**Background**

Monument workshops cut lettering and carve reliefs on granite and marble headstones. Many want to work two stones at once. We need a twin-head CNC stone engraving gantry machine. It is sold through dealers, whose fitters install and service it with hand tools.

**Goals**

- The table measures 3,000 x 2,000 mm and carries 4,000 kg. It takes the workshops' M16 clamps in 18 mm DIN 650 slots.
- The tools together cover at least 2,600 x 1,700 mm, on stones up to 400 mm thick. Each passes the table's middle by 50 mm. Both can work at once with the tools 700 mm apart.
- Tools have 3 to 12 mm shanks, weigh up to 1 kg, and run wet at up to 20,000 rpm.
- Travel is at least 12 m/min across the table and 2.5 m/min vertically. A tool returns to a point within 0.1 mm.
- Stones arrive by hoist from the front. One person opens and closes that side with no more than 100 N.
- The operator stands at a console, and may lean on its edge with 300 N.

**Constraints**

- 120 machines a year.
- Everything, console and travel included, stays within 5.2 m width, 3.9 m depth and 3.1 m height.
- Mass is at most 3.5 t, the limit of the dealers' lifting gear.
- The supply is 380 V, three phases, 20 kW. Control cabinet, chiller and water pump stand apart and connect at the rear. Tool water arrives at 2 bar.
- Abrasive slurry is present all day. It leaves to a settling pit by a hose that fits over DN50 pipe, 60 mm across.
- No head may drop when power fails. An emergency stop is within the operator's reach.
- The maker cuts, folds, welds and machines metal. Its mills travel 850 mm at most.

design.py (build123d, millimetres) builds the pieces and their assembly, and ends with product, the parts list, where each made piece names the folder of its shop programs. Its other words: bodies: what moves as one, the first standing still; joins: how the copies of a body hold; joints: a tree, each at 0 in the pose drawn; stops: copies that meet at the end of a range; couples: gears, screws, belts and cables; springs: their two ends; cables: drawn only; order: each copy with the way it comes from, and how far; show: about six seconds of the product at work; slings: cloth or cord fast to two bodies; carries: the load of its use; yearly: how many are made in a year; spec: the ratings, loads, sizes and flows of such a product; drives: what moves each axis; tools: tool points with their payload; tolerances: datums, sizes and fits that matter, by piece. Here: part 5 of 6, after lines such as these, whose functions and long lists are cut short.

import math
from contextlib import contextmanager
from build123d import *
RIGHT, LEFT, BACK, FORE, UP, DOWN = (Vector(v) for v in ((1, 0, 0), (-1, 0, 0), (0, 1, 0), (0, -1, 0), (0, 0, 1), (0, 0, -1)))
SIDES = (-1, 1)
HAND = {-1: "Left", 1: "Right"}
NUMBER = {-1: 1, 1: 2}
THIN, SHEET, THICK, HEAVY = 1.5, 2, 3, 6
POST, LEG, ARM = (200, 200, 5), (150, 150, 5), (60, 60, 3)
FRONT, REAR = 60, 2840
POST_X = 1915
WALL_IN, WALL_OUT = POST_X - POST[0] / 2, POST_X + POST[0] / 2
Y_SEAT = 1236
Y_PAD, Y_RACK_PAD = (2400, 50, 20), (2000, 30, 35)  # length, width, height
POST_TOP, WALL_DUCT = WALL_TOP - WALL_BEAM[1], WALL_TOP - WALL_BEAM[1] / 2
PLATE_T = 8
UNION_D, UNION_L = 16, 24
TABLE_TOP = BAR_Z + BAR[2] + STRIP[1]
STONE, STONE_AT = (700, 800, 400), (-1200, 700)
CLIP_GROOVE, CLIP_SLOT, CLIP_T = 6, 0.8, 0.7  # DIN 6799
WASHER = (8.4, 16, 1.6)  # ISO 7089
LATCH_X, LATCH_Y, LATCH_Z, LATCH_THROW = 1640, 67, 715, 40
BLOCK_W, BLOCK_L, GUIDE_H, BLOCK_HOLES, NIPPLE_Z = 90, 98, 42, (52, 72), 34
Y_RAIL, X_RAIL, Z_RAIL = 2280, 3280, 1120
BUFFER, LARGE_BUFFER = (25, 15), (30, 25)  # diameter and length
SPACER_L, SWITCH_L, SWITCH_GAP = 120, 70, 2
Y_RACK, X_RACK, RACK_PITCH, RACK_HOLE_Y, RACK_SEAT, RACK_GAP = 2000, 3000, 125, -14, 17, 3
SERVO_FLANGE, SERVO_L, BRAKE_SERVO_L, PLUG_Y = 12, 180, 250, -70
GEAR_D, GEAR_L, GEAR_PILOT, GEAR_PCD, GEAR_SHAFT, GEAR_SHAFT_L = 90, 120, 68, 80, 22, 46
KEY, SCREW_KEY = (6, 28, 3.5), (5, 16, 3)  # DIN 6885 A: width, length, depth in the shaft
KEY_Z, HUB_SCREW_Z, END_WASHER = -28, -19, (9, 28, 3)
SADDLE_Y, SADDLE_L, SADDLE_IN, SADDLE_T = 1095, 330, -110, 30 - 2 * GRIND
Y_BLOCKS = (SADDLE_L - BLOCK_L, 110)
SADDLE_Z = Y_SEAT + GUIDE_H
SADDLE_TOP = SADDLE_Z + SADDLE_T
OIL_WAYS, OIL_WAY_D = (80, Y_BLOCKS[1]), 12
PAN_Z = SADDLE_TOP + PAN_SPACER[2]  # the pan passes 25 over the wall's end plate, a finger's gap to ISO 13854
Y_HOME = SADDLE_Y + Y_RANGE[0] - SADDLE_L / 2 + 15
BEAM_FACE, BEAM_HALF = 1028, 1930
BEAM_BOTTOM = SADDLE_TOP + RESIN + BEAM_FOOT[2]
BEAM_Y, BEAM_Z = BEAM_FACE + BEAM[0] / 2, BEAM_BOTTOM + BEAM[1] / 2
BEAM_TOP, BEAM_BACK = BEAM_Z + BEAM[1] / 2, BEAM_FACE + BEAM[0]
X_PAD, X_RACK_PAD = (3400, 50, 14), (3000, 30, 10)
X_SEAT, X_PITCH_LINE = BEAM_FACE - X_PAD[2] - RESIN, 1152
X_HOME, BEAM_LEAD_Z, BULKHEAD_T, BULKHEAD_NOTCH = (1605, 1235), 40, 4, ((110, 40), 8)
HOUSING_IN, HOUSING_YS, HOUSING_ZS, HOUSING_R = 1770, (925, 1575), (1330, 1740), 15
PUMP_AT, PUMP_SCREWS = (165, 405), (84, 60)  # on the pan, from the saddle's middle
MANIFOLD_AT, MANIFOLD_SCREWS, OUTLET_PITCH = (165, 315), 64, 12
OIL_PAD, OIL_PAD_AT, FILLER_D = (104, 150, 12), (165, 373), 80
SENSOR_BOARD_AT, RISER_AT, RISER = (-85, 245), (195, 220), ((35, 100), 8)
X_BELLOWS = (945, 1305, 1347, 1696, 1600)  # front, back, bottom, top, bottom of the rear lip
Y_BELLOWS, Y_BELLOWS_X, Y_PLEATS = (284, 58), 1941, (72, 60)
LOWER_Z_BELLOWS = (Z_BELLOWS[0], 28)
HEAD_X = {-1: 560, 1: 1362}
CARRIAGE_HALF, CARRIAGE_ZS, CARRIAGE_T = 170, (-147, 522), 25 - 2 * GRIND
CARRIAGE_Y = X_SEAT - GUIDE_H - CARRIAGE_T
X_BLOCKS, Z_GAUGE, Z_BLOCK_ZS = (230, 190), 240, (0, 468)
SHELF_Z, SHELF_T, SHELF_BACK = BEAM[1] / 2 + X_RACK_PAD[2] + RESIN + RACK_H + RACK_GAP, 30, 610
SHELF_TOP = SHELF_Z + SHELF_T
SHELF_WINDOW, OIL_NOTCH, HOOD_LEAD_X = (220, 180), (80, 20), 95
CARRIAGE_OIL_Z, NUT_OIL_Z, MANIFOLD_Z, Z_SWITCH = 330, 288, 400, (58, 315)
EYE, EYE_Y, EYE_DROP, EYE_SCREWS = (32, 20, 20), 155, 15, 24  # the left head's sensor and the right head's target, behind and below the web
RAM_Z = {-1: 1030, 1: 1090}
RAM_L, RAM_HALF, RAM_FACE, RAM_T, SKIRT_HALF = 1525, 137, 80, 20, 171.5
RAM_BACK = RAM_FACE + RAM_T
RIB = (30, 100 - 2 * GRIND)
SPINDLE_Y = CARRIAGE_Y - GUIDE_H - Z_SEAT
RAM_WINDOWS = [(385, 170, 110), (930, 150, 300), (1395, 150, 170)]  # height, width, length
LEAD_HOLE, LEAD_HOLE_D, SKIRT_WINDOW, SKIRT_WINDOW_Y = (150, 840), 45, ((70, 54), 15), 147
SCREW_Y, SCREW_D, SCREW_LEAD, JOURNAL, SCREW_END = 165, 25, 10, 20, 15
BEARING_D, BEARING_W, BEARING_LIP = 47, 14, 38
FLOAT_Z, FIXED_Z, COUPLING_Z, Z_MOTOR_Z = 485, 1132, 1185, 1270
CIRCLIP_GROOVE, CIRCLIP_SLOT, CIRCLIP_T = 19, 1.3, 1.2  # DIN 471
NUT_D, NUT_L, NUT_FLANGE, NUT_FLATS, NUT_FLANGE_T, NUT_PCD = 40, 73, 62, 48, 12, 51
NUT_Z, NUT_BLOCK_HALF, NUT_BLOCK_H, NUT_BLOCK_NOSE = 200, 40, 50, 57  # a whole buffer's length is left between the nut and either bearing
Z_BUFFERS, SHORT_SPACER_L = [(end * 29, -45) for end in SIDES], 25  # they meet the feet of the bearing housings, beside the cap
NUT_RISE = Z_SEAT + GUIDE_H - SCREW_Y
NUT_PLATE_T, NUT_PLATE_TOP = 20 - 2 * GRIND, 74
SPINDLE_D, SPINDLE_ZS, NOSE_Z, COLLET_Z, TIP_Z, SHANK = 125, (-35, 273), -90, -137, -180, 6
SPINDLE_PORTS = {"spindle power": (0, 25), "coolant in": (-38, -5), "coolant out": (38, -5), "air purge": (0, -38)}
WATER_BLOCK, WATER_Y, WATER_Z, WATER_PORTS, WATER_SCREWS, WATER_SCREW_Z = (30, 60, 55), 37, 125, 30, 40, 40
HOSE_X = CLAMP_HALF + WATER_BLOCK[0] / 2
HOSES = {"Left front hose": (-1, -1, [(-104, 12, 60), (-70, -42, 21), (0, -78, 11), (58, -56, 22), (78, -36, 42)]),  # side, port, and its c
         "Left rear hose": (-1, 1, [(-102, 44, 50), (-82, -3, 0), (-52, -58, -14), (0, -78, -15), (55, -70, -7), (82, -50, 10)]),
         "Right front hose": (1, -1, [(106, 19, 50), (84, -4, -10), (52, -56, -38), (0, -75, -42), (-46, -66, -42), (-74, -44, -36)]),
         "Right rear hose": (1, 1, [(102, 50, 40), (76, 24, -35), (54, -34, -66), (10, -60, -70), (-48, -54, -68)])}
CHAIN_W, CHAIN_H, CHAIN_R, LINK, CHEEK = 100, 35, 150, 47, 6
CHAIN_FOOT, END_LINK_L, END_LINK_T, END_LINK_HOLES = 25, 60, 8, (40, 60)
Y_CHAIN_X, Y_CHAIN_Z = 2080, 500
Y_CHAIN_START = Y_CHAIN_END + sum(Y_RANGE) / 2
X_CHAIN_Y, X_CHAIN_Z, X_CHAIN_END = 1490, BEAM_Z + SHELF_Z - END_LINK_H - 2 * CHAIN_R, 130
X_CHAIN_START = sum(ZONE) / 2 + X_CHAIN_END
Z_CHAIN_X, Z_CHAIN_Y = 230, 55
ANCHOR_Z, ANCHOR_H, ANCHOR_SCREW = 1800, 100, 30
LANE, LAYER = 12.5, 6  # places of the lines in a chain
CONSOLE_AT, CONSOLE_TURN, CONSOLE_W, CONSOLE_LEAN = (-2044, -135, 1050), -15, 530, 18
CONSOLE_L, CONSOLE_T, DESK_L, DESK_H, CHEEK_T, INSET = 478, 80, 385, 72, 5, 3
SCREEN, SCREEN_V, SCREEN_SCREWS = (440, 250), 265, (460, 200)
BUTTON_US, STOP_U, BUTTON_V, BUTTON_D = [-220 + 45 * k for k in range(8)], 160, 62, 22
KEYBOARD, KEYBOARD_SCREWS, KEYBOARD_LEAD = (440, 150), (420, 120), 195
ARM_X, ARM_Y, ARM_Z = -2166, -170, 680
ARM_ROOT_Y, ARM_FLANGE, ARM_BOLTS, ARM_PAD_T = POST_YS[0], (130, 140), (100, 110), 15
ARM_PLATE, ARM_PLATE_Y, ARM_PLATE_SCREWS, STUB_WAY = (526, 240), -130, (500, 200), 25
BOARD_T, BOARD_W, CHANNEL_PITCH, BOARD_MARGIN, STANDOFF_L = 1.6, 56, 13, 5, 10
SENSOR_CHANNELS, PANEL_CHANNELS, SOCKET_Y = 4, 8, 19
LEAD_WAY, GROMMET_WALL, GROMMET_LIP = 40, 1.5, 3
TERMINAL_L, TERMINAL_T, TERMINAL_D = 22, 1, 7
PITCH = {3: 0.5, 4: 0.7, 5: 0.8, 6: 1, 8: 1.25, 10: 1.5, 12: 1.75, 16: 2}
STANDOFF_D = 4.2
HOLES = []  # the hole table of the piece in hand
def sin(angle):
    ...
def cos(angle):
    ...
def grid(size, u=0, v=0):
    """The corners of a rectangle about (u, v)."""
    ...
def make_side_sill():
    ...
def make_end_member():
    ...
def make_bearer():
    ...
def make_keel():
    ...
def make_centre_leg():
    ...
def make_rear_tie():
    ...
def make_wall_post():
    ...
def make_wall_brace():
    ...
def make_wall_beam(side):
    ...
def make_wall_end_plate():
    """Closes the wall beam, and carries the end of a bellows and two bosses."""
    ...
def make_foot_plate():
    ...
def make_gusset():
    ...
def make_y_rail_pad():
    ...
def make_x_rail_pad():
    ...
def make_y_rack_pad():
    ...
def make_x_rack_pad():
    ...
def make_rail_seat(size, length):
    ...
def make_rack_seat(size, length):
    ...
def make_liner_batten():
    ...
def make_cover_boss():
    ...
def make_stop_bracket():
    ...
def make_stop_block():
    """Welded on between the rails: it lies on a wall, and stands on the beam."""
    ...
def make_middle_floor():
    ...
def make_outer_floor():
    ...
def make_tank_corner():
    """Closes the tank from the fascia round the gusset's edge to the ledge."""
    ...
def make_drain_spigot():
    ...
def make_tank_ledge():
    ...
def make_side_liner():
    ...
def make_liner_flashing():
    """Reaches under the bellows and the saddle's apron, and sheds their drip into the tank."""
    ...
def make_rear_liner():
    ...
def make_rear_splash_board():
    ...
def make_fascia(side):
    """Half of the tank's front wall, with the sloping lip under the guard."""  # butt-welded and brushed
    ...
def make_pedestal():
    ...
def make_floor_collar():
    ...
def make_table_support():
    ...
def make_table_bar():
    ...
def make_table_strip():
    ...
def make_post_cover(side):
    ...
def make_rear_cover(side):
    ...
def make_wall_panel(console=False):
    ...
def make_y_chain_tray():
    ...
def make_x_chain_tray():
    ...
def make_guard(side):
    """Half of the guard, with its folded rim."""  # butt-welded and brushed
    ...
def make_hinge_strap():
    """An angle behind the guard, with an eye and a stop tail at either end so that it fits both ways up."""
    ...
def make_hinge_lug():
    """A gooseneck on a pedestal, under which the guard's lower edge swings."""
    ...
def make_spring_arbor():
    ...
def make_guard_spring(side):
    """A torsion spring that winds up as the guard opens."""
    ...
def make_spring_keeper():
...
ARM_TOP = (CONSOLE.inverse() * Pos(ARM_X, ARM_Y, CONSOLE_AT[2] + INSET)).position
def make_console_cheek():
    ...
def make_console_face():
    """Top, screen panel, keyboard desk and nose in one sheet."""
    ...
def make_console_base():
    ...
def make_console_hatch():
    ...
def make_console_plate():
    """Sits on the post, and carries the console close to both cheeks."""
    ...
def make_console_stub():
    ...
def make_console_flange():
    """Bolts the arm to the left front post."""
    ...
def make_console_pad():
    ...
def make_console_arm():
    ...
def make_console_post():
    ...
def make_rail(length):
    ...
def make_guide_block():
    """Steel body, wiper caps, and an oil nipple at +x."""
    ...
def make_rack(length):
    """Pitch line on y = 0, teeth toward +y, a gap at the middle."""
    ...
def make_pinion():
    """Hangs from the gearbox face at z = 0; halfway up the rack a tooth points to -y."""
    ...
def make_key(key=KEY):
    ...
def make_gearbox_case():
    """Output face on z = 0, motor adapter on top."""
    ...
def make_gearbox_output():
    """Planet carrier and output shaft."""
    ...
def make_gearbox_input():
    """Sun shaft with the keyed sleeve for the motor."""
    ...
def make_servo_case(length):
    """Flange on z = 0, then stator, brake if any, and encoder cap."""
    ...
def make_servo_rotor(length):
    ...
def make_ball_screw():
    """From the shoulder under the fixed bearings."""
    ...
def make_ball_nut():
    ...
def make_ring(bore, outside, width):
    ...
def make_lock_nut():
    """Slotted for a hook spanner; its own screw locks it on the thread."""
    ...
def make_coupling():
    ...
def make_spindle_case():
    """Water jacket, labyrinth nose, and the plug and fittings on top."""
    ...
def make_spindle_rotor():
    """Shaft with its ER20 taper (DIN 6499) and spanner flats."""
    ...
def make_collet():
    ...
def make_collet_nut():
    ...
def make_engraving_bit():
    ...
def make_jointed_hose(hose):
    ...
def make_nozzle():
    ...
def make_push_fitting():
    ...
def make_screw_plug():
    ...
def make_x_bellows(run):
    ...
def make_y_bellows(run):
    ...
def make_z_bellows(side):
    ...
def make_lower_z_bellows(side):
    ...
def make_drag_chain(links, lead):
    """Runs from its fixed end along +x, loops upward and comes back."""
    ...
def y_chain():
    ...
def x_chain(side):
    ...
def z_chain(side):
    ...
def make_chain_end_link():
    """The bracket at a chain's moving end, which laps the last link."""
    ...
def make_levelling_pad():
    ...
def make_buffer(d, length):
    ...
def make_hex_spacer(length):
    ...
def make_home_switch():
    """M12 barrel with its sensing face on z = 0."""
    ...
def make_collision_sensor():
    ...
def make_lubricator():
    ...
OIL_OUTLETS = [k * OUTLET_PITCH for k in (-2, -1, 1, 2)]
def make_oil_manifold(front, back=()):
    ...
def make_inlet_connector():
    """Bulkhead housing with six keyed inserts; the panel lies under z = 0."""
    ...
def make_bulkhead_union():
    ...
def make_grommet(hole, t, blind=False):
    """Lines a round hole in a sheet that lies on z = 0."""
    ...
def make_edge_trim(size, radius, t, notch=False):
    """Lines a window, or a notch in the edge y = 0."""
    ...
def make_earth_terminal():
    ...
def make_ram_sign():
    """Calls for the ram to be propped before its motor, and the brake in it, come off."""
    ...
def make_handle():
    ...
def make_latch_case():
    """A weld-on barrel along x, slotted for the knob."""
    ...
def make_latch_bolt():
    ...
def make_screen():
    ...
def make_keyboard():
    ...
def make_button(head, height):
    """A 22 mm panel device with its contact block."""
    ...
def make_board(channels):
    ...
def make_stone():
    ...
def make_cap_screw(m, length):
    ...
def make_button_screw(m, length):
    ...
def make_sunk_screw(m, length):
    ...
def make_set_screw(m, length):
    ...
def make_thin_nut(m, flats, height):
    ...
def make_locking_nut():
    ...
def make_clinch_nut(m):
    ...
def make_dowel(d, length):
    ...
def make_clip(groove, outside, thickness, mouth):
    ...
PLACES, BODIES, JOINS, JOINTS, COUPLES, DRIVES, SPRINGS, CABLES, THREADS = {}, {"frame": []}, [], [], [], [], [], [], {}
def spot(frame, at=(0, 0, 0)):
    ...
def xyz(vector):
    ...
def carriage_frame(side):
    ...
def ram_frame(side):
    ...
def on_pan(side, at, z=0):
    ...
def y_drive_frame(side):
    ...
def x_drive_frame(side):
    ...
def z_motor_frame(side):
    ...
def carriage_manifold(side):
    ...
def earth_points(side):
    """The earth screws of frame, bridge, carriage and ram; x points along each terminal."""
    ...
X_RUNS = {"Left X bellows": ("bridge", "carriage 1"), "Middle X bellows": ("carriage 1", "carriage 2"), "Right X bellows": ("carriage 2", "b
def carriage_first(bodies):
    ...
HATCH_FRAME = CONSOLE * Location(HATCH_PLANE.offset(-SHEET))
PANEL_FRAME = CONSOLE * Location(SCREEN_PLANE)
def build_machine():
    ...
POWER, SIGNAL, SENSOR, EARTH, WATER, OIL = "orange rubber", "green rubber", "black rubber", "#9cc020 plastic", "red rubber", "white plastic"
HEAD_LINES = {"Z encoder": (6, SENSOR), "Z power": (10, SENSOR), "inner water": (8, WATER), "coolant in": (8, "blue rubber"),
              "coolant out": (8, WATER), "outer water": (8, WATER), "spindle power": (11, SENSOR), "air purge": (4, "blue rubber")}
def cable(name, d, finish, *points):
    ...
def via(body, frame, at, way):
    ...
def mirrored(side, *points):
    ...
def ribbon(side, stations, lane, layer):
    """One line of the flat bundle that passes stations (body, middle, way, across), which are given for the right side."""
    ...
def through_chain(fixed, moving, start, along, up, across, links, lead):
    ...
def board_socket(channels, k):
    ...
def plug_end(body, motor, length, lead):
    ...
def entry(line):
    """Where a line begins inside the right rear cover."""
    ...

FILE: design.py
def wire_side(side):
    n, x = NUMBER[side], HEAD_X[side]
    carriage, ram, head = f"carriage {n}", f"ram {n}", Vector(x, SPINDLE_Y, RAM_Z[side])
    riser, upper = Vector(POST_X + RISER_AT[0], SADDLE_Y + RISER_AT[1]), X_CHAIN_Z + 2 * CHAIN_R
    anchor, over = Vector(x + Z_CHAIN_X, SPINDLE_Y + Z_CHAIN_Y + 2 * CHAIN_R, ANCHOR_Z - CHAIN_FOOT), X_BELLOWS[3] + 20
    wall = [("frame", (Y_CHAIN_X, REAR - 500, Y_CHAIN_Z), FORE, RIGHT),
            *through_chain("frame", "bridge", (Y_CHAIN_X, Y_CHAIN_START, Y_CHAIN_Z), FORE, UP, RIGHT, *y_chain()),
            ("bridge", (Y_CHAIN_X, riser.Y, Y_CHAIN_Z + 2 * CHAIN_R + 70), UP, RIGHT), ("bridge", riser + UP * (POST_TOP - 10), UP, BACK), ("bridge", riser + UP * (PAN_Z + 5), UP, BACK)]
    housing = [("bridge", riser + (-75, 20, SADDLE_TOP + 95), LEFT, BACK)]
    beam = [("bridge", (HOUSING_IN + 25, X_CHAIN_Y, X_CHAIN_Z), LEFT, BACK), *through_chain("bridge", carriage, (X_CHAIN_START, X_CHAIN_Y, X_CHAIN_Z), LEFT, UP, BACK, *x_chain(side))]
    upright_run = [(carriage, (x + 150, X_CHAIN_Y, upper), RIGHT, BACK), (carriage, (anchor.X, X_CHAIN_Y - 80, upper), FORE, RIGHT),
                   (carriage, (anchor.X, X_BELLOWS[1], over), FORE, RIGHT), (carriage, (anchor.X, anchor.Y + 60, over), FORE, RIGHT),
                   *through_chain(carriage, ram, anchor, UP, FORE, RIGHT, *z_chain(side)), (ram, head + (Z_CHAIN_X, Z_CHAIN_Y + 48, LEAD_HOLE[1]), BACK, RIGHT)]

    def start(line):
        return mirrored(side, ("frame", entry(line), FORE))

    def start_upward(line):
        return mirrored(side, ("frame", entry(line), FORE), ("frame", entry(line) + (0, -20, 60), UP))

    # To the ram: its motor, the spindle and the tool water
    for k, (name, (d, finish)) in enumerate(HEAD_LINES.items()):
        u, v = 14 * cos(45 * k), 14 * sin(45 * k)
        way_in = start(name) + ribbon(side, wall + housing + beam + upright_run, min(k, 6) - 3, -1 if k < 7 else 1)
        way_in += mirrored(side, *[(ram, head + (Z_GAUGE / 2 + end * RIB[0] / 2, LEAD_HOLE[0] + u, LEAD_HOLE[1] + v), LEFT) for end in (1, -1)])
        if name.startswith("Z"):
            rise = mirrored(side, (ram, head + (70, LEAD_HOLE[0] + u, LEAD_HOLE[1] + 70), UP), (ram, head + (82, SCREW_Y + 40 * k - 20, FIXED_Z), UP))
            tail = [*rise, *plug_end(ram, z_motor_frame(side), BRAKE_SERVO_L, name[2:])]
        else:
            window = RAM_WINDOWS[0][0]
            port = (*SPINDLE_PORTS[name], SPINDLE_ZS[1] + 35) if name in SPINDLE_PORTS else (HOSE_X * (1 if "outer" in name else -1), WATER_Y, WATER_Z + WATER_BLOCK[2] + 20)
            fall = [(ram, head + (64 - v, LEAD_HOLE[0] + u, z), DOWN) for z in (LEAD_HOLE[1] - 60, window + 70)]
            tail = mirrored(side, *fall, (ram, head + (0.55 * port[0], RAM_FACE + RAM_T / 2, window + 10 - u), FORE), (ram, head + port, DOWN))
        cable(f"{name} {n}", d, finish, *way_in, *tail)

    # To the servos of bridge and carriage
    def into_hood(lane):
        aside, top = lane * LANE, BEAM_Z + SHELF_TOP
        window = X_CHAIN_Y - 115 - aside
        return mirrored(side, (carriage, (x + X_CHAIN_END + 60 + aside, X_CHAIN_Y - 60, upper), FORE), (carriage, (x + X_CHAIN_END + 5, window, upper), LEFT),
                        (carriage, (x + HOOD_LEAD_X, window, top - 10), UP), (carriage, (x + HOOD_LEAD_X + aside, window - 70, top + 45), FORE),
                        (carriage, (x + HOOD_LEAD_X + aside, X_PITCH_LINE, top + 40), FORE))

    for lead, d, finish, y_lane, x_lane in (("power", 9, POWER, -3, 0), ("encoder", 6, SIGNAL, -2, -1)):
        motor = y_drive_frame(side) * Pos(0, 0, GEAR_L)
        behind = mirrored(side, ("bridge", (WALL_OUT - 25, SADDLE_Y + 80, PAN_Z + 90 + 12 * y_lane), FORE))
        cable(f"Y {lead} {n}", d, finish, *start(f"Y {lead}"), *ribbon(side, wall, y_lane, 1), *behind, *plug_end("bridge", motor, SERVO_L, lead))
        motor = x_drive_frame(side) * Pos(0, 0, GEAR_L)
        cable(f"X {lead} {n}", d, finish, *start(f"X {lead}"), *ribbon(side, wall + housing + beam, x_lane, 1), *into_hood(x_lane), *plug_end(carriage, motor, SERVO_L, lead))

    # Switches, by way of the sensor board
    board = on_pan(side, SENSOR_BOARD_AT, STANDOFF_L + BOARD_T - THICK)
    plugs = [[via("bridge", board, (*board_socket(SENSOR_CHANNELS, k), z), UP) for z in (0, 30)] for k in range(SENSOR_CHANNELS)]
    to_tray = mirrored(side, ("bridge", (HOUSING_IN + 80, X_CHAIN_Y - 70, X_CHAIN_Z + 55), BACK))
    base, pump = carriage_frame(side), on_pan(side, PUMP_AT, OIL_PAD[2])
    cable(f"sensor trunk {n}", 6, SENSOR, *start("sensor trunk"), *ribbon(side, wall + housing, 1, 1), *[via("bridge", board, (0, SOCKET_Y, z), DOWN) for z in (30, 0)])
    cable(f"Z home {n}", 4, SENSOR, *plugs[0], *to_tray, *ribbon(side, beam, 1, 1), *into_hood(1),
          via(carriage, base, (-side * Z_SWITCH[0], SPINDLE_Y + RAM_BACK + SPACER_L + SWITCH_GAP + SWITCH_L - CARRIAGE_Y, Z_SWITCH[1]), FORE))
    if side < 0:
        cable("collision sensor", 4, SENSOR, *plugs[1], *to_tray, *ribbon(side, beam, 2, 1), *into_hood(2), via(carriage, base, (side * 33, CARRIAGE_T + 8, SHELF_TOP), DOWN),
              via(carriage, base, (side * 30, CARRIAGE_T + 30, SHELF_Z - 14), BACK), via(carriage, base, (0, EYE_Y - 10, SHELF_Z - 6), BACK))
    inside = (X_HOME[1], BEAM_Z + BEAM_LEAD_Z)
    cable(f"X home {n}", 4, SENSOR, *plugs[2], *mirrored(side, ("bridge", (BEAM_HALF + 35, BEAM_BACK, BEAM_Z), FORE), ("bridge", (BEAM_HALF - 10, *inside), LEFT),
          ("bridge", (X_HOME[0] + 50, *inside), LEFT), ("bridge", (*X_HOME, BEAM_Z + SHELF_Z - SWITCH_GAP - SWITCH_L), UP)))
    cable(f"lubricator lead {n}", 4, SENSOR, *plugs[3], via("bridge", pump, (-side * 35, 0, 175), RIGHT * side))
    cable(f"Y home {n}", 4, SENSOR, *start_upward("Y home"), *mirrored(side, ("frame", (Y_BELLOWS_X, REAR + 35, WALL_DUCT - 30), UP),
          ("frame", (Y_BELLOWS_X, REAR + PLATE_T, WALL_DUCT), FORE), ("frame", (POST_X, Y_HOME + 50, WALL_DUCT), FORE), ("frame", (POST_X, Y_HOME, SADDLE_Z - SWITCH_GAP - SWITCH_L), UP)))

    # Earth, 10 mm2, so that no fault current has to pass a guide or bearing
    def terminal(body, k, way):
        return via(body, earth_points(side)[body][k], (TERMINAL_L, 0, TERMINAL_D / 2), way)

    cable(f"frame earth {n}", 6, EARTH, *start_upward("frame earth"), *mirrored(side, ("frame", (Y_CHAIN_X, REAR + 20, POST_TOP), UP)), terminal("frame", 0, LEFT))
    cable(f"bridge earth {n}", 6, EARTH, *start("bridge earth"), *ribbon(side, wall + housing, 2, 1), terminal("bridge", 0, LEFT))
    cable(f"carriage earth {n}", 6, EARTH, terminal("bridge", 1, RIGHT), *to_tray, *ribbon(side, beam, -3, 1),
          *mirrored(side, (carriage, (x + CARRIAGE_HALF + 4, X_CHAIN_Y - 52, upper + 20), FORE + UP * 2)), terminal(carriage, 0, LEFT))
    cable(f"ram earth {n}", 6, EARTH, terminal(carriage, 1, RIGHT), *ribbon(side, upright_run[3:], -3, 1),
          *mirrored(side, *[(ram, head + (Z_GAUGE / 2 + end * RIB[0] / 2, *LEAD_HOLE), LEFT) for end in (1, -1)]), terminal(ram, 0, LEFT))

    # Oil, from the lubricator to both manifolds and on to every block and the ball nut
    low, high, saddle = on_pan(side, MANIFOLD_AT, OIL_PAD[2]), carriage_manifold(side), Vector(POST_X, SADDLE_Y)
    cable(f"saddle oil feed {n}", 4, OIL, via("bridge", pump, (side * 15, -48, 175), FORE), via("bridge", low, (0, 0, 28), DOWN))
    cable(f"carriage oil feed {n}", 4, OIL, via("bridge", pump, (-side * 15, -48, 175), FORE), via("bridge", pump, (-side * 70, -70, 150), LEFT * side),
          *ribbon(side, beam, -2, 1), *into_hood(-2), via(carriage, high, (0, 0, 28), DOWN))
    nipple, behind, ahead = BLOCK_L / 2 + 6, CARRIAGE_T + GUIDE_H - NIPPLE_Z, NIPPLE_Z - GUIDE_H
    cable(f"ball nut oil {n}", 4, OIL, via(carriage, base, (0, behind, MANIFOLD_Z - 22), DOWN), via(carriage, base, (0, behind + 12, NUT_OIL_Z + 25), DOWN),
          *[via(carriage, base, (0, y, NUT_OIL_Z), FORE) for y in (CARRIAGE_T, -10)], *[via(carriage, base, (0, -NUT_PLATE_T - 7, z), DOWN) for z in (NUT_OIL_Z - 16, NUT_Z + 24)],
          via(carriage, base, (0, NUT_FLATS / 2 + 6 - NUT_RISE, NUT_Z + NUT_FLANGE_T / 2), FORE))
    for outlet, (u, v) in zip(OIL_OUTLETS, grid((2, 2))):
        hole = saddle + (Y_BLOCKS[1] / 2 + 2.5 * u, v * OIL_WAYS[0] / 2)
        cable(f"Y block oil {n}", 4, OIL, via("bridge", low, (outlet, -22, 8), FORE),
              *mirrored(side, ("bridge", (WALL_OUT - 20 + outlet / 3, SADDLE_Y + 160, SADDLE_TOP + 45), FORE), ("bridge", hole + UP * BEAM_BOTTOM, DOWN),
                        ("bridge", hole + UP * (SADDLE_Z + 2), DOWN), ("bridge", saddle + (u * Y_BLOCKS[1] / 2, v * (Y_BLOCKS[0] / 2 - nipple), Y_SEAT + NIPPLE_Z), BACK * v)))
        x_out = u * OUTLET_PITCH * (3 + v) / 2
        cable(f"X block oil {n}", 4, OIL, via(carriage, base, (x_out, behind, MANIFOLD_Z - 22), DOWN),
              *[via(carriage, base, (0.6 * x_out, behind, z), DOWN) for z in (NUT_Z, v * X_BLOCKS[1] / 2 + 40)],
              via(carriage, base, (u * (X_BLOCKS[0] / 2 - nipple), behind, v * X_BLOCKS[1] / 2), RIGHT * u))
        rail, z = u * Z_GAUGE / 2, CARRIAGE_OIL_Z + 2.5 * v
        cable(f"Z block oil {n}", 4, OIL, via(carriage, base, (x_out, behind, MANIFOLD_Z + 22), UP), via(carriage, base, (u * 70, behind + 15, MANIFOLD_Z + 55 - 5 * v), RIGHT * u),
              via(carriage, base, (rail, behind + 22, z + 35), DOWN), via(carriage, base, (rail, CARRIAGE_T, z), FORE), via(carriage, base, (rail, 2, z), FORE),
              via(carriage, base, (rail, ahead - 2, z + 14 * v), UP * v), via(carriage, base, (rail, ahead, Z_BLOCK_ZS[v > 0] - v * nipple), UP * v))


def wire_console():
    board = HATCH_FRAME * Pos(0, 0, STANDOFF_L + BOARD_T)
    ends = {"screen supply and data": (7, [via("frame", PANEL_FRAME, (-150, SCREEN_V - SCREEN[1] / 2, -20), BACK)]),
            "stop circuit": (6, [*[via("frame", PANEL_FRAME, (u, BUTTON_V - 15, -62), RIGHT) for u in (-80, STOP_U - 30)], via("frame", PANEL_FRAME, (STOP_U, BUTTON_V, -38), UP)]),
            "button trunk": (6, [via("frame", board, at, way) for at, way in (((-95, -20, 15), BACK), ((-25, SOCKET_Y, 22), RIGHT), ((0, SOCKET_Y, 0), DOWN))])}
    for k, (name, (d, end)) in enumerate(ends.items()):
        lane = 7.5 * (k - 1)
        x = -Y_CHAIN_X + lane
        run = [((x, REAR - 40, Y_CHAIN_Z + 50), DOWN), ((x, REAR - 130, Y_CHAIN_Z - 50), FORE),
               ((x, ARM_ROOT_Y + 10, Y_CHAIN_Z - 50), FORE), ((x, ARM_ROOT_Y - 40, Y_CHAIN_Z), UP), ((x, ARM_ROOT_Y, ARM_Z - 28), UP),
               ((ARM_X + 35, ARM_ROOT_Y, ARM_Z + lane), LEFT), ((ARM_X, ARM_ROOT_Y - 35, ARM_Z + lane), FORE), ((ARM_X + lane, ARM_Y + 35, ARM_Z), FORE),
               ((ARM_X + lane, ARM_Y, ARM_Z + 35), UP), ((ARM_X + lane, ARM_Y, CONSOLE_AT[2] + 10), UP)]
        cable(name, d, SENSOR, *mirrored(-1, ("frame", entry(name), FORE)), *[("frame", at, way) for at, way in run],
              via("frame", PANEL_FRAME, (ARM_TOP.X + lane, 25, -58), BACK), *end)
    for k, u in enumerate(BUTTON_US):
        cable(f"button lead {k + 1}", 3, SENSOR, via("frame", PANEL_FRAME, (u, BUTTON_V, -38), DOWN), via("frame", PANEL_FRAME, (u / 2, BUTTON_V + 50, -48), BACK),
              via("frame", board, (*board_socket(PANEL_CHANNELS, k), 0), DOWN))
    cable("keyboard lead", 4, SENSOR, via("frame", CONSOLE, (KEYBOARD_LEAD, KEYBOARD_Y, DESK_H - INSET), DOWN), via("frame", CONSOLE, (KEYBOARD_LEAD, KEYBOARD_Y + 40, DESK_H / 2), BACK),
          via("frame", CONSOLE, (KEYBOARD_LEAD, -80, DESK_H / 2), BACK), via("frame", PANEL_FRAME, (KEYBOARD_LEAD, SCREEN_V - SCREEN[1] / 2, -20), BACK))


build_machine()
wire_console()
for machine_side in SIDES:
    wire_side(machine_side)


def copies(piece, part):
    """The copies of a piece in their places. Its threads are noted from the hole table."""
    THREADS[piece] = [{"male": hole["kind"] == "stud", "d": hole["size"], "pitch": hole["pitch"], "from": xyz(hole["at"]), "to": xyz(hole["at"] + hole["way"] * hole["length"])}
                      for hole in HOLES if "pitch" in hole]
    HOLES.clear()
    return [at * part for at in PLACES[piece]]


if __name__ == "__main__":
    assembly = Compound(children=[
        *copies("Foot plate", make_foot_plate()),  # Foot plate
        *copies("Wall post", make_wall_post()),  # Wall post
        *copies("Centre leg", make_centre_leg()),  # Centre leg
        *copies("Keel", make_keel()),  # Keel
        *copies("Side sill", make_side_sill()),  # Side sill
        *copies("End member", make_end_member()),  # End member
        *copies("Bearer", make_bearer()),  # Bearer
        *copies("Rear tie", make_rear_tie()),  # Rear tie
        *copies("Wall brace", make_wall_brace()),  # Wall brace
        *copies("Gusset", make_gusset()),  # Gusset
        *copies("Wall end plate", make_wall_end_plate()),  # Wall end plate
        *copies("Cover boss", make_cover_boss()),  # Cover boss
        *copies("Liner batten", make_liner_batten()),  # Liner batten
        *copies("Console pad", make_console_pad()),  # Console pad
        *copies("Left wall beam", make_wall_beam(-1)),  # Left wall beam
        *copies("Right wall beam", make_wall_beam(1)),  # Right wall beam
        *copies("Y rail pad", make_y_rail_pad()),  # Y rail pad
        *copies("Y rack pad", make_y_rack_pad()),  # Y rack pad
        *copies("X rail pad", make_x_rail_pad()),  # X rail pad
        *copies("X rack pad", make_x_rack_pad()),  # X rack pad
        *copies("Middle floor", make_middle_floor()),  # Middle floor
        *copies("Outer floor", make_outer_floor()),  # Outer floor
        *copies("Drain spigot", make_drain_spigot()),  # Drain spigot
        *copies("Tank corner", make_tank_corner()),  # Tank corner
        *copies("Tank ledge", make_tank_ledge()),  # Tank ledge
        *copies("Side liner", make_side_liner()),  # Side liner
        *copies("Liner flashing", make_liner_flashing()),  # Liner flashing
        *copies("Rear liner", make_rear_liner()),  # Rear liner
        *copies("Rear splash board", make_rear_splash_board()),  # Rear splash board
        *copies("Pedestal", make_pedestal()),  # Pedestal
        *copies("Floor collar", make_floor_collar()),  # Floor collar
        *copies("Table support", make_table_support()),  # Table support
        *copies("Hinge strap", make_hinge_strap()),  # Hinge strap
        *copies("Hinge lug", make_hinge_lug()),  # Hinge lug
        *copies("Hinge pin", make_hinge_pin()),  # Hinge pin
        *copies("Spring arbor", make_spring_arbor()),  # Spring arbor
        *copies("Spring keeper", make_spring_keeper()),  # Spring keeper
        *copies("Left guard spring", make_guard_spring(-1)),  # Left guard spring
        *copies("Right guard spring", make_guard_spring(1)),  # Right guard spring
        *copies("Left fascia", make_fascia(-1)),  # Left fascia
        *copies("Right fascia", make_fascia(1)),  # Right fascia
        *copies("Left guard", make_guard(-1)),  # Left guard
        *copies("Right guard", make_guard(1)),  # Right guard
        *copies("Table bar", make_table_bar()),  # Table bar
        *copies("Table strip", make_table_strip()),  # Table strip
        *copies("Stop bracket", make_stop_bracket()),  # Stop bracket
        *copies("Stop block", make_stop_block()),  # Stop block
        *copies("Buffer block", make_buffer_block()),  # Buffer block
        *copies("Left post cover", make_post_cover(-1)),  # Left post cover
        *copies("Right post cover", make_post_cover(1)),  # Right post cover
        *copies("Rear cover", make_rear_cover(1)),  # Rear cover
        *copies("Console rear cover", make_rear_cover(-1)),  # Console rear cover
        *copies("Wall panel", make_wall_panel()),  # Wall panel
        *copies("Y chain tray", make_y_chain_tray()),  # Y chain tray
        *copies("X chain tray", make_x_chain_tray()),  # X chain tray
        *copies("Housing cap", make_housing_cap()),  # Housing cap
        *copies("Console wall panel", make_wall_panel(console=True)),  # Console wall panel
        *copies("Left end housing", make_end_housing(-1)),  # Left end housing
        *copies("Right end housing", make_end_housing(1)),  # Right end housing
        *copies("Bridge beam", make_bridge_beam()),  # Bridge beam
        *copies("Beam foot", make_beam_foot()),  # Beam foot
        *copies("Beam rib", make_beam_rib()),  # Beam rib
        *copies("Console cheek", make_console_cheek()),  # Console cheek
        *copies("Console plate", make_console_plate()),  # Console plate
        *copies("Console flange", make_console_flange()),  # Console flange
        *copies("Console stub", make_console_stub()),  # Console stub
        *copies("Console arm", make_console_arm()),  # Console arm
        *copies("Console post", make_console_post()),  # Console post
        *copies("Bulkhead", make_bulkhead()),  # Bulkhead
        *copies("Lubricator pad", make_lubricator_pad()),  # Lubricator pad
        *copies("Chain hanger", make_chain_hanger()),  # Chain hanger
        *copies("Saddle apron", make_saddle_apron()),  # Saddle apron
        *copies("Pinion guard", make_pinion_guard()),  # Pinion guard
        *copies("Saddle", make_saddle()),  # Saddle
        *copies("Pan spacer", make_pan_spacer()),  # Pan spacer
        *copies("Motor plate", make_motor_plate()),  # Motor plate
        *copies("Carriage plate", make_carriage_plate()),  # Carriage plate
        *copies("Nut housing", make_nut_housing()),  # Nut housing
        *copies("Nut plate", make_nut_plate()),  # Nut plate
        *copies("Fixed bearing housing", make_fixed_bearing_housing()),  # Fixed bearing housing
        *copies("Floating bearing housing", make_floating_bearing_housing()),  # Floating bearing housing
        *copies("Bearing cap", make_bearing_cap()),  # Bearing cap
        *copies("Spacer ring", make_spacer_ring()),  # Spacer ring
        *copies("Left housing pan", make_housing_pan(-1)),  # Left housing pan
        *copies("Right housing pan", make_housing_pan(1)),  # Right housing pan
        *copies("Left ram skirt", make_ram_skirt(-1)),  # Left ram skirt
        *copies("Right ram skirt", make_ram_skirt(1)),  # Right ram skirt
        *copies("Left chain skirt", make_ram_skirt(-1, chain=True)),  # Left chain skirt
        *copies("Right chain skirt", make_ram_skirt(1, chain=True)),  # Right chain skirt
        *copies("Left head side", make_head_side(-1)),  # Left head side
        *copies("Right head side", make_head_side(1)),  # Right head side
        *copies("Hood roof", make_hood_roof()),  # Hood roof
        *copies("Hood side", make_hood_side()),  # Hood side
        *copies("Chain anchor", make_chain_anchor()),  # Chain anchor
        *copies("Ram cap", make_ram_cap()),  # Ram cap
        *copies("Drip plate", make_drip_plate()),  # Drip plate
        *copies("Chain box", make_chain_box()),  # Chain box
        *copies("Chain box lid", make_chain_box_lid()),  # Chain box lid
        *copies("Head mask", make_head_mask()),  # Head mask
        *copies("Head blister", make_head_blister()),  # Head blister
        *copies("Head crown", make_head_crown()),  # Head crown
        *copies("Console face", make_console_face()),  # Console face
        *copies("Console base", make_console_base()),  # Console base
        *copies("Console hatch", make_console_hatch()),  # Console hatch

        *copies("Upper valley panel", make_upper_valley_panel()),  # Upper valley panel
        *copies("Lower valley panel", make_lower_valley_panel()),  # Lower valley panel
        *copies("Motor shelf", make_motor_shelf()),  # Motor shelf
        *copies("Shelf web", make_shelf_web()),  # Shelf web
        *copies("Sensor target", make_sensor_target()),  # Sensor target
        *copies("Ram plate", make_ram_plate()),  # Ram plate
        *copies("Ram rib", make_ram_rib()),  # Ram rib
        *copies("Z motor mount", make_z_motor_mount()),  # Z motor mount
        *copies("Spindle clamp", make_spindle_clamp()),  # Spindle clamp
        *copies("Water block", make_water_block()),  # Water block
        *copies("Y bellows frame", make_y_bellows_frame()),  # Y bellows frame
        *copies("Z bellows frame", make_z_bellows_frame()),  # Z bellows frame
        *copies("Lower Z bellows frame", make_z_bellows_frame(LOWER_Z_BELLOWS)),  # Lower Z bellows frame
        *copies("Left X bellows frame", make_x_bellows_frame(-1)),  # Left X bellows frame
        *copies("Right X bellows frame", make_x_bellows_frame(1)),  # Right X bellows frame
        *copies("Sensor board", make_board(SENSOR_CHANNELS)),  # Sensor board
        *copies("Panel board", make_board(PANEL_CHANNELS)),  # Panel board
        *copies("Y rail seat", make_rail_seat(Y_PAD, Y_RAIL)),  # Y rail seat
        *copies("X rail seat", make_rail_seat(X_PAD, X_RAIL)),  # X rail seat
        *copies("Y rack seat", make_rack_seat(Y_RACK_PAD, Y_RACK)),  # Y rack seat
        *copies("X rack seat", make_rack_seat(X_RACK_PAD, X_RACK)),  # X rack seat
        *copies("Foot seat", make_foot_seat()),  # Foot seat
        *copies("Y rail", make_rail(Y_RAIL)),  # Y rail
        *copies("X rail", make_rail(X_RAIL)),  # X rail
        *copies("Z rail", make_rail(Z_RAIL)),  # Z rail
        *copies("Guide block", make_guide_block()),  # Guide block
        *copies("Y rack", make_rack(Y_RACK)),  # Y rack
        *copies("X rack", make_rack(X_RACK)),  # X rack
        *copies("Pinion", make_pinion()),  # Pinion
        *copies("Key", make_key()),  # Key
        *copies("Gearbox case", make_gearbox_case()),  # Gearbox case
        *copies("Gearbox input", make_gearbox_input()),  # Gearbox input
        *copies("Gearbox output", make_gearbox_output()),  # Gearbox output
        *copies("Servo stator", make_servo_case(SERVO_L)),  # Servo stator
        *copies("Servo rotor", make_servo_rotor(SERVO_L)),  # Servo rotor
        *copies("Brake servo stator", make_servo_case(BRAKE_SERVO_L)),  # Brake servo stator
        *copies("Brake servo rotor", make_servo_rotor(BRAKE_SERVO_L)),  # Brake servo rotor
        *copies("Ball screw", make_ball_screw()),  # Ball screw
        *copies("Ball nut", make_ball_nut()),  # Ball nut
        *copies("Thrust bearing inner ring", make_ring(JOURNAL, 28.6, BEARING_W)),  # Thrust bearing inner ring
        *copies("Thrust bearing outer ring", make_ring(28.7, BEARING_D, BEARING_W)),  # Thrust bearing outer ring
        *copies("Floating bearing inner ring", make_ring(JOURNAL, 28.6, BEARING_W)),  # Floating bearing inner ring
        *copies("Floating bearing outer ring", make_ring(28.7, BEARING_D, BEARING_W)),  # Floating bearing outer ring
        *copies("Coupling", make_coupling()),  # Coupling
        *copies("Spindle motor", make_spindle_case()),  # Spindle motor
        *copies("Spindle shaft", make_spindle_rotor()),  # Spindle shaft
        *copies("Collet", make_collet()),  # Collet
        *copies("Collet nut", make_collet_nut()),  # Collet nut
        *copies("Engraving bit", make_engraving_bit()),  # Engraving bit
        *copies("Left front hose", make_jointed_hose("Left front hose")),  # Left front hose
        *copies("Left rear hose", make_jointed_hose("Left rear hose")),  # Left rear hose
        *copies("Right front hose", make_jointed_hose("Right front hose")),  # Right front hose
        *copies("Right rear hose", make_jointed_hose("Right rear hose")),  # Right rear hose
        *copies("Nozzle", make_nozzle()),  # Nozzle
        *copies("Push fitting", make_push_fitting()),  # Push fitting
        *copies("Left X bellows", make_x_bellows(0)),  # Left X bellows
        *copies("Middle X bellows", make_x_bellows(1)),  # Middle X bellows
        *copies("Right X bellows", make_x_bellows(2)),  # Right X bellows
        *copies("Front Y bellows", make_y_bellows(0)),  # Front Y bellows
        *copies("Rear Y bellows", make_y_bellows(1)),  # Rear Y bellows
        *copies("Left Z bellows", make_z_bellows(-1)),  # Left Z bellows
        *copies("Right Z bellows", make_z_bellows(1)),  # Right Z bellows
        *copies("Left lower Z bellows", make_lower_z_bellows(-1)),  # Left lower Z bellows
        *copies("Right lower Z bellows", make_lower_z_bellows(1)),  # Right lower Z bellows
        *copies("Y chain", make_drag_chain(*y_chain())),  # Y chain
        *copies("Left X chain", make_drag_chain(*x_chain(-1))),  # Left X chain
        *copies("Right X chain", make_drag_chain(*x_chain(1))),  # Right X chain
        *copies("Left Z chain", make_drag_chain(*z_chain(-1))),  # Left Z chain
        *copies("Right Z chain", make_drag_chain(*z_chain(1))),  # Right Z chain
        *copies("Chain end link", make_chain_end_link()),  # Chain end link
        *copies("Levelling pad", make_levelling_pad()),  # Levelling pad
        *copies("Buffer", make_buffer(*BUFFER)),  # Buffer
        *copies("Large buffer", make_buffer(*LARGE_BUFFER)),  # Large buffer
        *copies("Hex spacer", make_hex_spacer(SPACER_L)),  # Hex spacer
        *copies("Short hex spacer", make_hex_spacer(SHORT_SPACER_L)),  # Short hex spacer
        *copies("Home switch", make_home_switch()),  # Home switch
        *copies("Collision sensor", make_collision_sensor()),  # Collision sensor
        *copies("Lubricator", make_lubricator()),  # Lubricator
        *copies("Saddle manifold", make_oil_manifold(OIL_OUTLETS)),  # Saddle manifold
        *copies("Carriage manifold", make_oil_manifold([0, *OIL_OUTLETS], OIL_OUTLETS)),  # Carriage manifold
        *copies("Filler plug", make_grommet(FILLER_D, THIN, blind=True)),  # Filler plug
        *copies("Stub grommet", make_grommet(STUB_WAY, ARM[2])),  # Stub grommet
        *copies("Plate grommet", make_grommet(LEAD_WAY, PLATE_T)),  # Plate grommet
        *copies("Riser trim", make_edge_trim(*RISER, THICK)),  # Riser trim
        *copies("Skirt trim", make_edge_trim(*SKIRT_WINDOW, THIN)),  # Skirt trim
        *copies("Bulkhead trim", make_edge_trim(*BULKHEAD_NOTCH, BULKHEAD_T, notch=True)),  # Bulkhead trim
        *copies("Earth terminal", make_earth_terminal()),  # Earth terminal
        *copies("Screw plug", make_screw_plug()),  # Screw plug
        *copies("Inlet connector", make_inlet_connector()),  # Inlet connector
        *copies("Signal connector", make_inlet_connector()),  # Signal connector
        *copies("Console connector", make_inlet_connector()),  # Console connector
        *copies("Water union", make_bulkhead_union()),  # Water union
        *copies("Air union", make_bulkhead_union()),  # Air union
        *copies("Union nut", make_thin_nut(UNION_D, 19, 5)),  # Union nut
        *copies("Handle", make_handle()),  # Handle
        *copies("Ram sign", make_ram_sign()),  # Ram sign
        *copies("Latch case", make_latch_case()),  # Latch case
        *copies("Latch bolt", make_latch_bolt()),  # Latch bolt
        *copies("Screen", make_screen()),  # Screen
        *copies("Keyboard", make_keyboard()),  # Keyboard
        *copies("Start button", make_button(24, 16)),  # Start button
        *copies("Push button", make_button(24, 16)),  # Push button
        *copies("Status lamp", make_button(24, 16)),  # Status lamp
        *copies("Emergency stop", make_button(46, 36)),  # Emergency stop
        *copies("Button nut", make_thin_nut(BUTTON_D, 27, 6)),  # Button nut
        *copies("Marble block", make_stone()),  # Marble block
        *copies("Lock nut", make_lock_nut()),  # Lock nut
        *copies("Screw key", make_key(SCREW_KEY)),  # Screw key
        *copies("Circlip", make_clip(CIRCLIP_GROOVE, 24.2, CIRCLIP_T, 2)),  # Circlip
        *copies("End washer", make_ring(*END_WASHER)),  # End washer
        *copies("Locking nut M6", make_locking_nut()),  # Locking nut M6
        *copies("Switch nut", make_thin_nut(12, 18, 6)),  # Switch nut
        *copies("Hinge shim", make_ring(*WASHER)),  # Hinge shim
        *copies("Washer M8", make_ring(*WASHER)),  # Washer M8
        *copies("Standoff", make_ring(3, STANDOFF_D, STANDOFF_L)),  # Standoff
        *copies("E-clip", make_clip(CLIP_GROOVE, 12, CLIP_T, 5.2)),  # E-clip
        *copies("Button screw M4x8", make_button_screw(4, 8)),  # Button screw M4x8
        *copies("Button screw M5x6", make_button_screw(5, 6)),  # Button screw M5x6
        *copies("Button screw M5x8", make_button_screw(5, 8)),  # Button screw M5x8
        *copies("Button screw M5x10", make_button_screw(5, 10)),  # Button screw M5x10
        *copies("Button screw M5x12", make_button_screw(5, 12)),  # Button screw M5x12
        *copies("Button screw M6x10", make_button_screw(6, 10)),  # Button screw M6x10
        *copies("Button screw M6x12", make_button_screw(6, 12)),  # Button screw M6x12
        *copies("Button screw M6x16", make_button_screw(6, 16)),  # Button screw M6x16
        *copies("Button screw M8x25", make_button_screw(8, 25)),  # Button screw M8x25
        *copies("Button screw M10x16", make_button_screw(10, 16)),  # Button screw M10x16
        *copies("Cap screw M3x8", make_cap_screw(3, 8)),  # Cap screw M3x8
        *copies("Cap screw M3x25", make_cap_screw(3, 25)),  # Cap screw M3x25
        *copies("Cap screw M5x20", make_cap_screw(5, 20)),  # Cap screw M5x20
        *copies("Cap screw M5x25", make_cap_screw(5, 25)),  # Cap screw M5x25
        *copies("Cap screw M5x35", make_cap_screw(5, 35)),  # Cap screw M5x35
        *copies("Cap screw M5x40", make_cap_screw(5, 40)),  # Cap screw M5x40
        *copies("Cap screw M6x16", make_cap_screw(6, 16)),  # Cap screw M6x16
        *copies("Cap screw M6x20", make_cap_screw(6, 20)),  # Cap screw M6x20
        *copies("Cap screw M6x30", make_cap_screw(6, 30)),  # Cap screw M6x30
        *copies("Cap screw M8x8", make_cap_screw(8, 8)),  # Cap screw M8x8
        *copies("Cap screw M8x20", make_cap_screw(8, 20)),  # Cap screw M8x20
        *copies("Cap screw M8x25", make_cap_screw(8, 25)),  # Cap screw M8x25
        *copies("Cap screw M8x30", make_cap_screw(8, 30)),  # Cap screw M8x30
        *copies("Cap screw M8x35", make_cap_screw(8, 35)),  # Cap screw M8x35
        *copies("Cap screw M8x45", make_cap_screw(8, 45)),  # Cap screw M8x45
        *copies("Cap screw M10x20", make_cap_screw(10, 20)),  # Cap screw M10x20
        *copies("Cap screw M10x25", make_cap_screw(10, 25)),  # Cap screw M10x25
        *copies("Cap screw M10x30", make_cap_screw(10, 30)),  # Cap screw M10x30
        *copies("Cap screw M10x35", make_cap_screw(10, 35)),  # Cap screw M10x35
        *copies("Cap screw M10x100", make_cap_screw(10, 100)),  # Cap screw M10x100
        *copies("Cap screw M16x35", make_cap_screw(16, 35)),  # Cap screw M16x35
        *copies("Cap screw M16x50", make_cap_screw(16, 50)),  # Cap screw M16x50
        *copies("Clinch nut M4", make_clinch_nut(4)),  # Clinch nut M4
        *copies("Clinch nut M5", make_clinch_nut(5)),  # Clinch nut M5
        *copies("Clinch nut M6", make_clinch_nut(6)),  # Clinch nut M6
        *copies("Countersunk screw M4x10", make_sunk_screw(4, 10)),  # Countersunk screw M4x10
        *copies("Dowel 6x24", make_dowel(6, 24)),  # Dowel 6x24
        *copies("Dowel 10x30", make_dowel(10, 30)),  # Dowel 10x30
        *copies("Set screw M6x8", make_set_screw(6, 8)),  # Set screw M6x8
        *copies("Set screw M8x16", make_set_screw(8, 16)),  # Set screw M8x16
    ])


def made(material, finish, *names):
    return {name: {"folder": name.lower().replace(" ", "_"), "material": material, "finish": finish,
                   "threads": [thread for thread in THREADS.get(name, []) if thread["pitch"] != PITCH.get(thread["d"])]} for name in names}


def bought(name, material, finish, **more):
    return {"bought": name, "material": material, "finish": finish, **more}


def way_cover(run):
    return bought(f"pleated way cover of coated cloth with stiffeners, {run}", "fabric", "black fabric")


STEEL, SHEET_STEEL, STAINLESS, ALUMINIUM, HARD = "mild steel S235", "steel DC01", "stainless steel 304", "aluminium 6061-T6", "bearing steel 100Cr6"
BRONZE, SPRING_WIRE = "phosphor bronze", "stainless spring steel 301"
BLACK, SLATE, GREY, ORANGE, BRUSHED = "#121016 paint", "#4c5066 paint", "#c4c8cc paint", "#f59000 paint", "stainless steel"
SEAT_RESIN = "steel-filled epoxy resin for moulding machine seats, poured"
GUIDE = "linear guide HGW30CC, rail and blocks with wipers"
RACK_SET = "helical rack and pinion set, module 2, 20 teeth, hardened and ground"
GEARBOX = "planetary gearbox size 90, 10:1, 100 N m"
SERVO = "AC servo motor 110, 1.5 kW 380 V, 4.8 N m, 17-bit encoder"
BRAKE_SERVO = SERVO + ", spring-applied brake"
BALL_SCREW = "ball screw 2510 with flanged nut and machined ends"
THRUST_BEARING = "sealed angular contact ball bearing 7204 B 2RS, 20x47x14, greased for life"
FLOATING_BEARING = "sealed deep groove ball bearing 6204 2RS, 20x47x14"
SPINDLE = "water-cooled spindle motor 125, 5.5 kW 380 V, 24000 rpm, ER20"
JOINTED_HOSE = "jointed coolant hose G1/4 with sealing ring and round nozzle"
DRAG_CHAIN = "drag chain 25x88 R150 with end brackets, their thread inserts and tie combs"
LATCH = "weld-on barrel bolt 10"
WET_SCREWS = ("Cap screw M5x40", "Cap screw M8x8", "Cap screw M8x20")
STANDARDS = {"Cap screw": "ISO4762", "Button screw": "ISO7380", "Countersunk screw": "ISO10642", "Set screw": "ISO4026", "Clinch nut": "CLINCH", "Dowel": "ISO2338"}

MADE = {
    **made(STEEL, BLACK, "Foot plate", "Wall post", "Centre leg", "Keel", "Side sill", "End member", "Bearer", "Rear tie", "Wall brace", "Gusset",
           "Wall end plate", "Cover boss", "Liner batten", "Console pad", "Left wall beam", "Right wall beam", "Bulkhead", "Y rail pad", "Y rack pad"),
    **made(STAINLESS, BRUSHED, "Middle floor", "Outer floor", "Drain spigot", "Tank ledge", "Side liner", "Rear liner", "Rear splash board",
           "Table support", "Hinge strap", "Hinge lug", "Left fascia", "Right fascia", "Left guard", "Right guard", "Tank corner", "Liner flashing",
           "Pedestal", "Floor collar", "Spring arbor", "Spring keeper"),
    **made(BRONZE, "bronze", "Hinge pin"),
    **made(SPRING_WIRE, BRUSHED, "Left guard spring", "Right guard spring"),
    **made("PVC", "dark grey plastic", "Table strip"),
    **made(STEEL, "zinc steel", "Stop bracket"),
    **made(SHEET_STEEL, SLATE, "Left post cover", "Right post cover", "Rear cover", "Wall panel", "Y chain tray", "X chain tray", "Housing cap",
           "Console wall panel", "Console rear cover", "Left end housing", "Right end housing"),
    **made(STEEL, GREY, "Bridge beam", "Beam foot", "Beam rib", "Console cheek", "Console plate", "Console flange", "Console stub", "Console arm",
           "Console post", "Lubricator pad", "Chain hanger", "X rail pad", "X rack pad"),
    **made(SHEET_STEEL, BLACK, "Saddle apron", "Pinion guard"),
    **made(STEEL, "blackened steel", "Saddle", "Motor plate", "Carriage plate", "Nut housing", "Fixed bearing housing", "Floating bearing housing",
           "Bearing cap", "Spacer ring", "Nut plate"),
    **made(SHEET_STEEL, GREY, "Left housing pan", "Right housing pan", "Left ram skirt", "Right ram skirt", "Left chain skirt", "Right chain skirt",
           "Left head side", "Right head side", "Hood roof", "Hood side", "Chain anchor", "Ram cap", "Drip plate", "Chain box", "Head mask",
           "Head blister", "Head crown", "Console face", "Console base", "Console hatch", "Chain box lid"),
    **made(SHEET_STEEL, ORANGE, "Upper valley panel", "Lower valley panel"),
    **made(ALUMINIUM, "aluminium", "Motor shelf", "Shelf web", "Ram plate", "Ram rib", "Z motor mount", "Spindle clamp", "Water block",
           "Y bellows frame", "Z bellows frame", "Lower Z bellows frame", "Left X bellows frame", "Right X bellows frame", "Table bar", "Pan spacer"),
    **made("FR4", "green plastic", "Sensor board", "Panel board"),
    **made(STEEL, BLACK, "Stop block"),
    **made(STEEL, "blackened steel", "Buffer block"),
    **made(ALUMINIUM, "aluminium", "Sensor target"),
}
BOUGHT = {
    **{f"{under} seat": bought(SEAT_RESIN, "epoxy resin", "dark grey plastic") for under in ("Y rail", "X rail", "Y rack", "X rack", "Foot")},
    "Y rail": bought(GUIDE, HARD, "steel"),
    "X rail": bought(GUIDE, HARD, "steel"),
    "Z rail": bought(GUIDE, HARD, "steel"),
    "Guide block": bought(GUIDE, HARD, "steel", grams=1160),
    "Y rack": bought(RACK_SET, "steel C45", "blackened steel"),
    "X rack": bought(RACK_SET, "steel C45", "blackened steel"),
    "Pinion": bought(RACK_SET, "steel C45", "steel"),
    "Key": bought("parallel key DIN 6885 A 6x6x28", "steel C45", "steel"),
    "Gearbox case": bought(GEARBOX, "steel C45", "aluminium", grams=2600),
    "Gearbox input": bought(GEARBOX, "steel C45", "steel", grams=450),
    "Gearbox output": bought(GEARBOX, "steel C45", "steel", grams=950),
    "Servo stator": bought(SERVO, STEEL, "black paint", grams=5000),
    "Servo rotor": bought(SERVO, "steel C45", "steel", grams=1800),
    "Brake servo stator": bought(BRAKE_SERVO, STEEL, "black paint", grams=6400),
    "Brake servo rotor": bought(BRAKE_SERVO, "steel C45", "steel", grams=2000),
    "Ball screw": bought(BALL_SCREW, HARD, "steel"),
    "Ball nut": bought(BALL_SCREW, HARD, "steel"),
    "Thrust bearing inner ring": bought(THRUST_BEARING, HARD, "steel", grams=35),
    "Thrust bearing outer ring": bought(THRUST_BEARING, HARD, "steel", grams=75),
    "Floating bearing inner ring": bought(FLOATING_BEARING, HARD, "steel", grams=35),
    "Floating bearing outer ring": bought(FLOATING_BEARING, HARD, "steel", grams=75),
    "Coupling": bought("disc coupling 44x60, bores 15 and 19", ALUMINIUM, "aluminium"),
    "Spindle motor": bought(SPINDLE, STAINLESS, "chrome", grams=23500),
    "Spindle shaft": bought(SPINDLE, HARD, "steel", grams=4500),
    "Collet": bought("spring collet clamp ER20, 6 mm", "spring steel", "steel"),
    "Collet nut": bought("collet nut ER20 A", "steel C45", "blackened steel"),
    "Engraving bit": bought("diamond-tipped engraving bit, 6 mm shank", "tool steel O1", "steel"),
    "Left front hose": bought(JOINTED_HOSE, "acetal (POM)", "#3020b0 plastic"),
    "Left rear hose": bought(JOINTED_HOSE, "acetal (POM)", "#3020b0 plastic"),
    "Right front hose": bought(JOINTED_HOSE, "acetal (POM)", "#3020b0 plastic"),
    "Right rear hose": bought(JOINTED_HOSE, "acetal (POM)", "#3020b0 plastic"),
    "Nozzle": bought(JOINTED_HOSE, "acetal (POM)", "orange plastic"),
    "Push fitting": bought("push-in fitting G1/4 with sealing ring, 8 mm hose", "brass C360", "brass"),
    "Left X bellows": way_cover("left run of the beam"),
    "Middle X bellows": way_cover("middle run of the beam"),
    "Right X bellows": way_cover("right run of the beam"),
    "Front Y bellows": way_cover("front run of a wall"),
    "Rear Y bellows": way_cover("rear run of a wall"),
    "Left Z bellows": way_cover("left ram"),
    "Right Z bellows": way_cover("right ram"),
    "Left lower Z bellows": way_cover("lower run of the left ram"),
    "Right lower Z bellows": way_cover("lower run of the right ram"),
    "Y chain": bought(DRAG_CHAIN, "PA6-GF30", "black plastic"),
    "Left X chain": bought(DRAG_CHAIN, "PA6-GF30", "black plastic"),
    "Right X chain": bought(DRAG_CHAIN, "PA6-GF30", "black plastic"),
    "Left Z chain": bought(DRAG_CHAIN, "PA6-GF30", "black plastic"),
    "Right Z chain": bought(DRAG_CHAIN, "PA6-GF30", "black plastic"),
    "Chain end link": bought(DRAG_CHAIN, "PA6-GF30", "black plastic"),
    "Levelling pad": bought("anti-vibration levelling wedge 140x260", "cast iron", "black paint", grams=5000),
    "Buffer": bought("rubber buffer 25x15 with M8 stud, 90 Shore A", "rubber NBR", "black rubber"),
    "Large buffer": bought("rubber buffer 30x25 with M8 stud, 90 Shore A", "rubber NBR", "black rubber"),
    "Hex spacer": bought("hexagon spacer M8x120, male and female", STEEL, "zinc steel"),
    "Short hex spacer": bought("hexagon spacer M8x25, male and female", STEEL, "zinc steel"),
    "Home switch": bought("inductive proximity sensor M12, range 4 on all metals, 24 V 0.3 W PNP, IP67", "brass C360", "chrome", grams=35),
    "Collision sensor": bought("laser distance sensor, 24 V 0.7 W PNP, IP67", "ABS", "black plastic", grams=20),
    "Lubricator": bought("timed oil lubricator 0.5 l, 24 V 10 W, with level switch", "PC", "#d8c890 plastic", grams=1400),
    "Saddle manifold": bought("metering oil distributor, 4 outlets", "brass C360", "brass"),
    "Carriage manifold": bought("metering oil distributor, 9 outlets", "brass C360", "brass"),
    "Filler plug": bought("blanking grommet 80", "rubber NBR", "black rubber"),
    "Stub grommet": bought("cable grommet 25, for 3 mm", "rubber NBR", "black rubber"),
    "Plate grommet": bought("cable grommet 40, for 8 mm", "rubber NBR", "black rubber"),
    "Riser trim": bought("edge grommet strip for 3 mm", "rubber NBR", "black rubber"),
    "Skirt trim": bought("edge grommet strip for 1.5 mm", "rubber NBR", "black rubber"),
    "Bulkhead trim": bought("self-adhesive edge grommet strip for 4 mm", "rubber NBR", "black rubber"),
    "Earth terminal": bought("toothed ring terminal 6.4, for 10 mm2", "copper", "zinc steel"),
    "Screw plug": bought("screw plug DIN 908 M8x1 with sealing ring", "brass C360", "brass"),
    "Inlet connector": bought("modular bulkhead power inlet socket 24 B, 500 V 40 A, four 6-pole and two earth inserts, IP65", ALUMINIUM, "grey paint", grams=450),
    "Signal connector": bought("modular bulkhead signal socket 24 B, five shielded 8-pole inserts, IP65", ALUMINIUM, "grey paint", grams=450),
    "Console connector": bought("modular bulkhead signal socket 24 B, one shielded 20-pole and two 12-pole inserts, IP65", ALUMINIUM, "grey paint", grams=400),
    "Water union": bought("push-in bulkhead union M16x1, 8 mm hose", "brass C360", "chrome"),
    "Air union": bought("push-in bulkhead union M16x1, 8 to 4 mm hose", "brass C360", "chrome"),
    "Union nut": bought("thin nut M16x1 of a bulkhead union", "brass C360", "chrome"),
    "Handle": bought("bridge handle 132", "PA6-GF30", "black plastic"),
    "Ram sign": bought("self-adhesive warning sign 140x80, printed: prop the ram on the table before removing the motor", "PVC", "#f0c000 plastic"),
    "Latch case": bought(LATCH, STAINLESS, BRUSHED),
    "Latch bolt": bought(LATCH, STAINLESS, BRUSHED),
    "Screen": bought("panel monitor 19.5 inch, 24 V 30 W", "glass", "#fffdf0 plastic", grams=4200),
    "Keyboard": bought("sealed industrial keyboard, USB", STAINLESS, "dark grey paint", grams=1200),
    "Start button": bought("push button 22 mm, green, 24 V", "PA6", "green plastic"),
    "Push button": bought("push button 22 mm, black, 24 V", "PA6", "black plastic"),
    "Status lamp": bought("three-colour LED pilot lamp 22 mm, 24 V 0.5 W", "PC", "red plastic"),
    "Emergency stop": bought("emergency stop button 22 mm, two NC contacts", "PA6", "#b01030 plastic"),
    "Button nut": bought("hand-tight ring nut of a 22 mm panel device", "PA6", "black plastic"),
    "Marble block": bought("marble block 700 x 800 x 400", "stone", "white paint", prop=True),
    "Lock nut": bought("slotted precision lock nut M20x1, with locking screw", "steel C45", "blackened steel"),
    "Screw key": bought("parallel key DIN 6885 A 5x5x16", "steel C45", "steel"),
    "Circlip": bought("circlip DIN 471 20x1.2", "spring steel", "blackened steel"),
    "End washer": bought("large washer ISO 7094, 9x28x3", STEEL, "zinc steel"),
    "Locking nut M6": bought("ISO7040 M6", STAINLESS, BRUSHED),
    "Switch nut": {"bought": "ISO4035 M12x1"},
    "Hinge shim": bought("ISO7089 M8", STAINLESS, BRUSHED),
    "Washer M8": {"bought": "ISO7089 M8"},
    "Standoff": {"bought": "STANDOFF M3x10"},
    "E-clip": bought("DIN6799 6", STAINLESS, BRUSHED),
}
FASTENERS = {name: {"bought": name.replace(kind, standard)} for name in PLACES for kind, standard in STANDARDS.items() if name.startswith(kind)}
for fastener in FASTENERS:
    if fastener.startswith(("Button", "Countersunk")) or fastener in WET_SCREWS:
        FASTENERS[fastener].update(material=STAINLESS, finish=BRUSHED)

TOUCH = TABLE_TOP + STONE[2] - RAM_Z[-1] - TIP_Z + 0.1  # the left tool meets the stone
STROKES = [(-480, -400, 70, -400, 10), (-480, -400, TOUCH, -400, -120), (-800, -260, TOUCH, -700, -120), (-480, -120, TOUCH, -400, -120),
           (-800, 20, TOUCH, -700, -120), (-800, 20, 70, -700, 10), (0, 0, 0, 0, 0)]
TOOL_WATER = [{"of": "water", "bar": 2, "bore": 3, "in": xyz(spot(PLACES["Push fitting"][k // 2], (0, 0, 18))), "out": xyz(spot(nozzle, (0, 0, 37)))}
              for k, nozzle in enumerate(PLACES["Nozzle"][:len(HOSES)])]

product = {
    "name": "Twin-head CNC stone engraving gantry machine",
    "yearly": 120,
    "pieces": {**MADE, **{name: {**piece, **({"threads": THREADS[name]} if THREADS.get(name) and "material" in piece else {})} for name, piece in BOUGHT.items()}, **FASTENERS},
    "bodies": BODIES,
    "joins": JOINS,
    "joints": JOINTS,
    "couples": COUPLES,
    "drives": DRIVES,
    "springs": SPRINGS,
    "tolerances": {"together": [["Ram plate", housing] for housing in ("Fixed bearing housing", "Floating bearing housing", "Z motor mount")]},
    "stops": [{"joint": "guard", "at": 0, "between": ["Hinge strap-1", "Cap screw M8x8-1"]}, {"joint": "guard", "at": 90, "between": ["Hinge strap-1", "Cap screw M8x8-2"]},
              *[{"joint": f"{HAND[side].lower()} bolt", "at": end, "between": [f"Latch bolt-{NUMBER[side]}", f"Latch case-{NUMBER[side]}"]} for side in SIDES for end in (0, LATCH_THROW)]],
    "slings": [*[[f"{run}-1", *carriage_first(bodies)] for run, bodies in X_RUNS.items()],
               *[[f"{run} Y bellows-{n}", "bridge", "frame"] for run in ("Front", "Rear") for n in (1, 2)],
               *[[f"{HAND[side]} {run} bellows-1", f"carriage {NUMBER[side]}", f"ram {NUMBER[side]}"] for side in SIDES for run in ("Z", "lower Z")]],
    "tools": [{"on": f"Collet nut-{NUMBER[side]}", "at": xyz(spot(ram_frame(side), (0, 0, TIP_Z))), "payload_kg": 1} for side in SIDES],  # the heaviest tool
